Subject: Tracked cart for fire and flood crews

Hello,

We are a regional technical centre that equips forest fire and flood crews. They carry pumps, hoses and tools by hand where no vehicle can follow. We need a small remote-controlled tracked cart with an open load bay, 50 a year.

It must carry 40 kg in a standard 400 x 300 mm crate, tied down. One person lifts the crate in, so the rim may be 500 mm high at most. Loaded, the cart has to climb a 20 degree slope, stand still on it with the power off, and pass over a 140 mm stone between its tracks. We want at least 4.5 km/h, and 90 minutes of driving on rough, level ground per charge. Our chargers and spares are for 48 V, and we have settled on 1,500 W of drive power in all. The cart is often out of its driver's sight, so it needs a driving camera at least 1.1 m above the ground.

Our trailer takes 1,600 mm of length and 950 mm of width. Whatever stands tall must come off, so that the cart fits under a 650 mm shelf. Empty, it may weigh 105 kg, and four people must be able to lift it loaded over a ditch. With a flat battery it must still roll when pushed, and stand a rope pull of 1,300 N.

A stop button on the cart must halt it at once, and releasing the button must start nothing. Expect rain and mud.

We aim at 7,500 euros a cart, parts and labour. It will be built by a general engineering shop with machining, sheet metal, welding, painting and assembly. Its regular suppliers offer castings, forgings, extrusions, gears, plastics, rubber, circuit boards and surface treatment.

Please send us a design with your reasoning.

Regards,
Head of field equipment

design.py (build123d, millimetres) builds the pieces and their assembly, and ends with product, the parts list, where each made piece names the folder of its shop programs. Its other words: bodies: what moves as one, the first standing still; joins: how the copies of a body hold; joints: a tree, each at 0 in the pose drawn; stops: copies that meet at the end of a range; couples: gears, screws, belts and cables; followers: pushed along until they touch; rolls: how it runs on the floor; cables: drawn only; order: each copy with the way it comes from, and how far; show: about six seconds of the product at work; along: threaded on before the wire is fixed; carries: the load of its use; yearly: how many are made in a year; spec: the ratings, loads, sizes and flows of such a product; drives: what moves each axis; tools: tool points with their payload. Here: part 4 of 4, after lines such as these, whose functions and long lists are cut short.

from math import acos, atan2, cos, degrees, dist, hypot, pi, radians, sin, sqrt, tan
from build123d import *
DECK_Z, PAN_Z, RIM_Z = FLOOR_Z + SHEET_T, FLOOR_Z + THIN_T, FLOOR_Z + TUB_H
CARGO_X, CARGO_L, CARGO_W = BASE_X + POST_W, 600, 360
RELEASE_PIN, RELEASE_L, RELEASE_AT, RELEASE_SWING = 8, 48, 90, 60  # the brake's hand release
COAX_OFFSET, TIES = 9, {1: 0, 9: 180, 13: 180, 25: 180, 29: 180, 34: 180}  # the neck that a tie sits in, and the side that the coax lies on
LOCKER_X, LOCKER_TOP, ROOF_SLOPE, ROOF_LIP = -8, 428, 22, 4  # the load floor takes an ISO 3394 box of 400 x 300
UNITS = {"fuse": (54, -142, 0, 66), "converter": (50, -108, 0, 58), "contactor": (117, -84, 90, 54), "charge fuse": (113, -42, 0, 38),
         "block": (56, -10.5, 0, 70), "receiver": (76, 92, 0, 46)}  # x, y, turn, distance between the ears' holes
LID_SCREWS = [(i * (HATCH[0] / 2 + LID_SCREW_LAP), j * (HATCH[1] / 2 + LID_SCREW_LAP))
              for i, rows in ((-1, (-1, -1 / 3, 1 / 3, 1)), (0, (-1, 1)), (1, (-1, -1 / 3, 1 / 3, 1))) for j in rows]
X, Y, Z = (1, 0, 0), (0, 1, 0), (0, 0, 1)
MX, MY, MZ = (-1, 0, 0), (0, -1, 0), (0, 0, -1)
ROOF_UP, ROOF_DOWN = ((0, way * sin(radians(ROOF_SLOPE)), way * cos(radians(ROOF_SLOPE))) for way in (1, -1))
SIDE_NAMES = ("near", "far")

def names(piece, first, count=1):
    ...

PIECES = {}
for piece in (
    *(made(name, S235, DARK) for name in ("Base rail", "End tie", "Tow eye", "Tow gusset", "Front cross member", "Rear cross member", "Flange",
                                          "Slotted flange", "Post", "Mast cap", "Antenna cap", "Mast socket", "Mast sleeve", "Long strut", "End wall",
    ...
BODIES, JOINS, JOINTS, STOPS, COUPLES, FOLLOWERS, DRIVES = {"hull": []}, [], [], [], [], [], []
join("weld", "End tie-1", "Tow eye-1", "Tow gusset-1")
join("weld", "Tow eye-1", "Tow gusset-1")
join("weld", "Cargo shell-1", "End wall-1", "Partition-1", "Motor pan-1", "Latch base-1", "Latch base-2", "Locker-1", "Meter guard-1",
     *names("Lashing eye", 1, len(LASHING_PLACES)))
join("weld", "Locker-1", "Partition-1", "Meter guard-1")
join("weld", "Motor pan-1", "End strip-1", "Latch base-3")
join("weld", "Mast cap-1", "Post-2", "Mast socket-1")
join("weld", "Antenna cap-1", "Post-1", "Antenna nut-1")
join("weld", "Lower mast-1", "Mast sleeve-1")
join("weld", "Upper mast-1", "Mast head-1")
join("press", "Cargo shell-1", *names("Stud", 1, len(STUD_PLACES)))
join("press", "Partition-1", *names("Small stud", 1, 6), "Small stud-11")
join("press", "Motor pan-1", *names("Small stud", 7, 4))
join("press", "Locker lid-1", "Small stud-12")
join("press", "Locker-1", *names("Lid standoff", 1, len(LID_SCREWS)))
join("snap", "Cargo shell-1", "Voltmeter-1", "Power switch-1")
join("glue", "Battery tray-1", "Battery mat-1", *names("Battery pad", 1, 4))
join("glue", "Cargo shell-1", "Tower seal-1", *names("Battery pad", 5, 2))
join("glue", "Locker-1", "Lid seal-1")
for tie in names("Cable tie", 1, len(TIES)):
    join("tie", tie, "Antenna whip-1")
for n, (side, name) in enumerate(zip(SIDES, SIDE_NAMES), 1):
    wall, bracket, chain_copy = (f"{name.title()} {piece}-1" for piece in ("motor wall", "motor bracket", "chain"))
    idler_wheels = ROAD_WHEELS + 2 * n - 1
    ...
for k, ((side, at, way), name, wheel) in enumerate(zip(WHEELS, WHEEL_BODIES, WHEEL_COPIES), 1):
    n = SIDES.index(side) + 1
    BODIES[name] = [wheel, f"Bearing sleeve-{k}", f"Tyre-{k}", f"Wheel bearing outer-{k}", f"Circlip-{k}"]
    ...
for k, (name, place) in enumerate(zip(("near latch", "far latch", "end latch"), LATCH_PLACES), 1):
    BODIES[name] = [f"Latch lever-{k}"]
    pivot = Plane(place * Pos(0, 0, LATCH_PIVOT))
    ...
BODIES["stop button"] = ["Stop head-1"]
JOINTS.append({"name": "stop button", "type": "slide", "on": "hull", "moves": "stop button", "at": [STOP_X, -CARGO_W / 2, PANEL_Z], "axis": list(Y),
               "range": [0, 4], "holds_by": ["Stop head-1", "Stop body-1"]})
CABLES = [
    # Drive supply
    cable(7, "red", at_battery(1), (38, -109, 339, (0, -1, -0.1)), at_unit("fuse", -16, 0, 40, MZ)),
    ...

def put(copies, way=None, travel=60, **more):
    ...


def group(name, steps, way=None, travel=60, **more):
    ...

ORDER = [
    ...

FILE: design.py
    *group("equipment", [put("Equipment plate-1"),
                         put(["Fuse holder-1", "Charge fuse-1", "Contactor-1", "Distribution block-1", "Converter-1", "Receiver-1"], Z),
                         put(names("Unit screw", 1, 2 * len(UNITS)), Z),
                         put(names("Board pillar", 1, 4), Z), put("Mixing board-1", Z), put(names("Board screw", 1, 4), Z)], Z, 200),
    put(names("Stud nut", 1, 4), Z, 30),
    put(["Voltmeter-1", "Power switch-1"], MY, 40), put(["Stop body-1", "Stop head-1"], MY), put("Stop nut-1", path=[[0, 50, 0], [15, 0, 0], [0, 0, 100]]),
    put(["Tower seal-1", *names("Battery pad", 5, 2)], MZ, 100),
    *group("battery", [put("Battery tray-1"), put(["Battery mat-1"], Z, 100), put(names("Battery pad", 1, 4), Z, 100), put("Battery-1", Z, 100)], MZ, 110),
    put(names("Stud nut", 5, 4), MZ, 30), put("Battery plug-1", Z, 200),
    put("Lid seal-1", path=[[10 * way for way in ROOF_UP], [-10, 0, 0], [0, 0, 200]]),
    *group("lid", [put("Locker lid-1"), put("Small stud-12", ROOF_DOWN, 20), put("Small nut-12", ROOF_UP, 20)],
           path=[[3 * way for way in ROOF_UP], [-10, 0, 0], [0, 0, 200]]),
    put(names("Lid screw", 1, len(LID_SCREWS)), ROOF_UP, 20), put("Small nut-11", MX, 20),

    *group("lower mast", [put("Lower mast-1"), put("Mast sleeve-1", Z)], Z), put("Mast screw-1", Y, 15), put("Mast coupler-1", Z, 90),
    *group("upper mast", [put("Upper mast-1"), put("Mast head-1", Z), put("Camera-1", Z), put(names("Camera screw", 1, 2), MZ, 20)], Z, 90),
    put("Mast screw-2", MX, 15),
    put("Antenna foot-1", Z, 30), put("Antenna whip-1", Z, 30), put("Aerial-1", Z, 20), put(names("Cable tie", 1, len(TIES)), in_place="tied"),
    put(["Charge plug-1", "Service plug-1"], Z, 160),
]

product = {
    "name": "Tracked carrier",
    "yearly": 50,
    "pieces": PIECES,
    "bodies": BODIES,
    "joins": JOINS,
    "joints": JOINTS,
    "stops": STOPS,
    "couples": COUPLES,
    "followers": FOLLOWERS,
    "drives": DRIVES,
    "cables": CABLES,
    "order": ORDER,
    "tools": [{"on": "Cargo shell-1", "at": [(CARGO_X + LOCKER_X) / 2, 0, DECK_Z], "payload_kg": 40}],
    "carries": [{"on": ["Cargo shell-1"], "newtons": 400}],
    "rolls": {"along": list(X), "wheels": [[f"{name} sprocket", f"Support ring-{n}"] for n, name in enumerate(SIDE_NAMES, 1)],
              "driven_by": "near sprocket"},
    "show": [{"move": {"near sprocket": 540, "far sprocket": 540}, "seconds": 2.2}, {"move": {"near sprocket": 0, "far sprocket": 0}, "seconds": 1.8},
             {"move": {"stop button": 4, "near clamp": 360, "far clamp": 360}, "seconds": 0.5},
             {"move": {"near tension nut": 3600, "far tension nut": 3600, "near latch": 100, "far latch": 100, "end latch": 60,
                       "near brake release": RELEASE_SWING, "far brake release": RELEASE_SWING}, "seconds": 1.5}],
    "spec": {"size": [1432, 826, 1296], "grams": 80000, "volts": 48, "watts": 1500,
             "loads": [{"on": "Long handle-1", "newtons": 650, "way": list(Z)}, {"on": "Short handle-1", "newtons": 650, "way": list(Z)},
                       {"on": "Tow eye-1", "newtons": 1300, "way": list(X)}, {"on": "Lashing eye-1", "newtons": 400, "way": list(Z)}]},
}
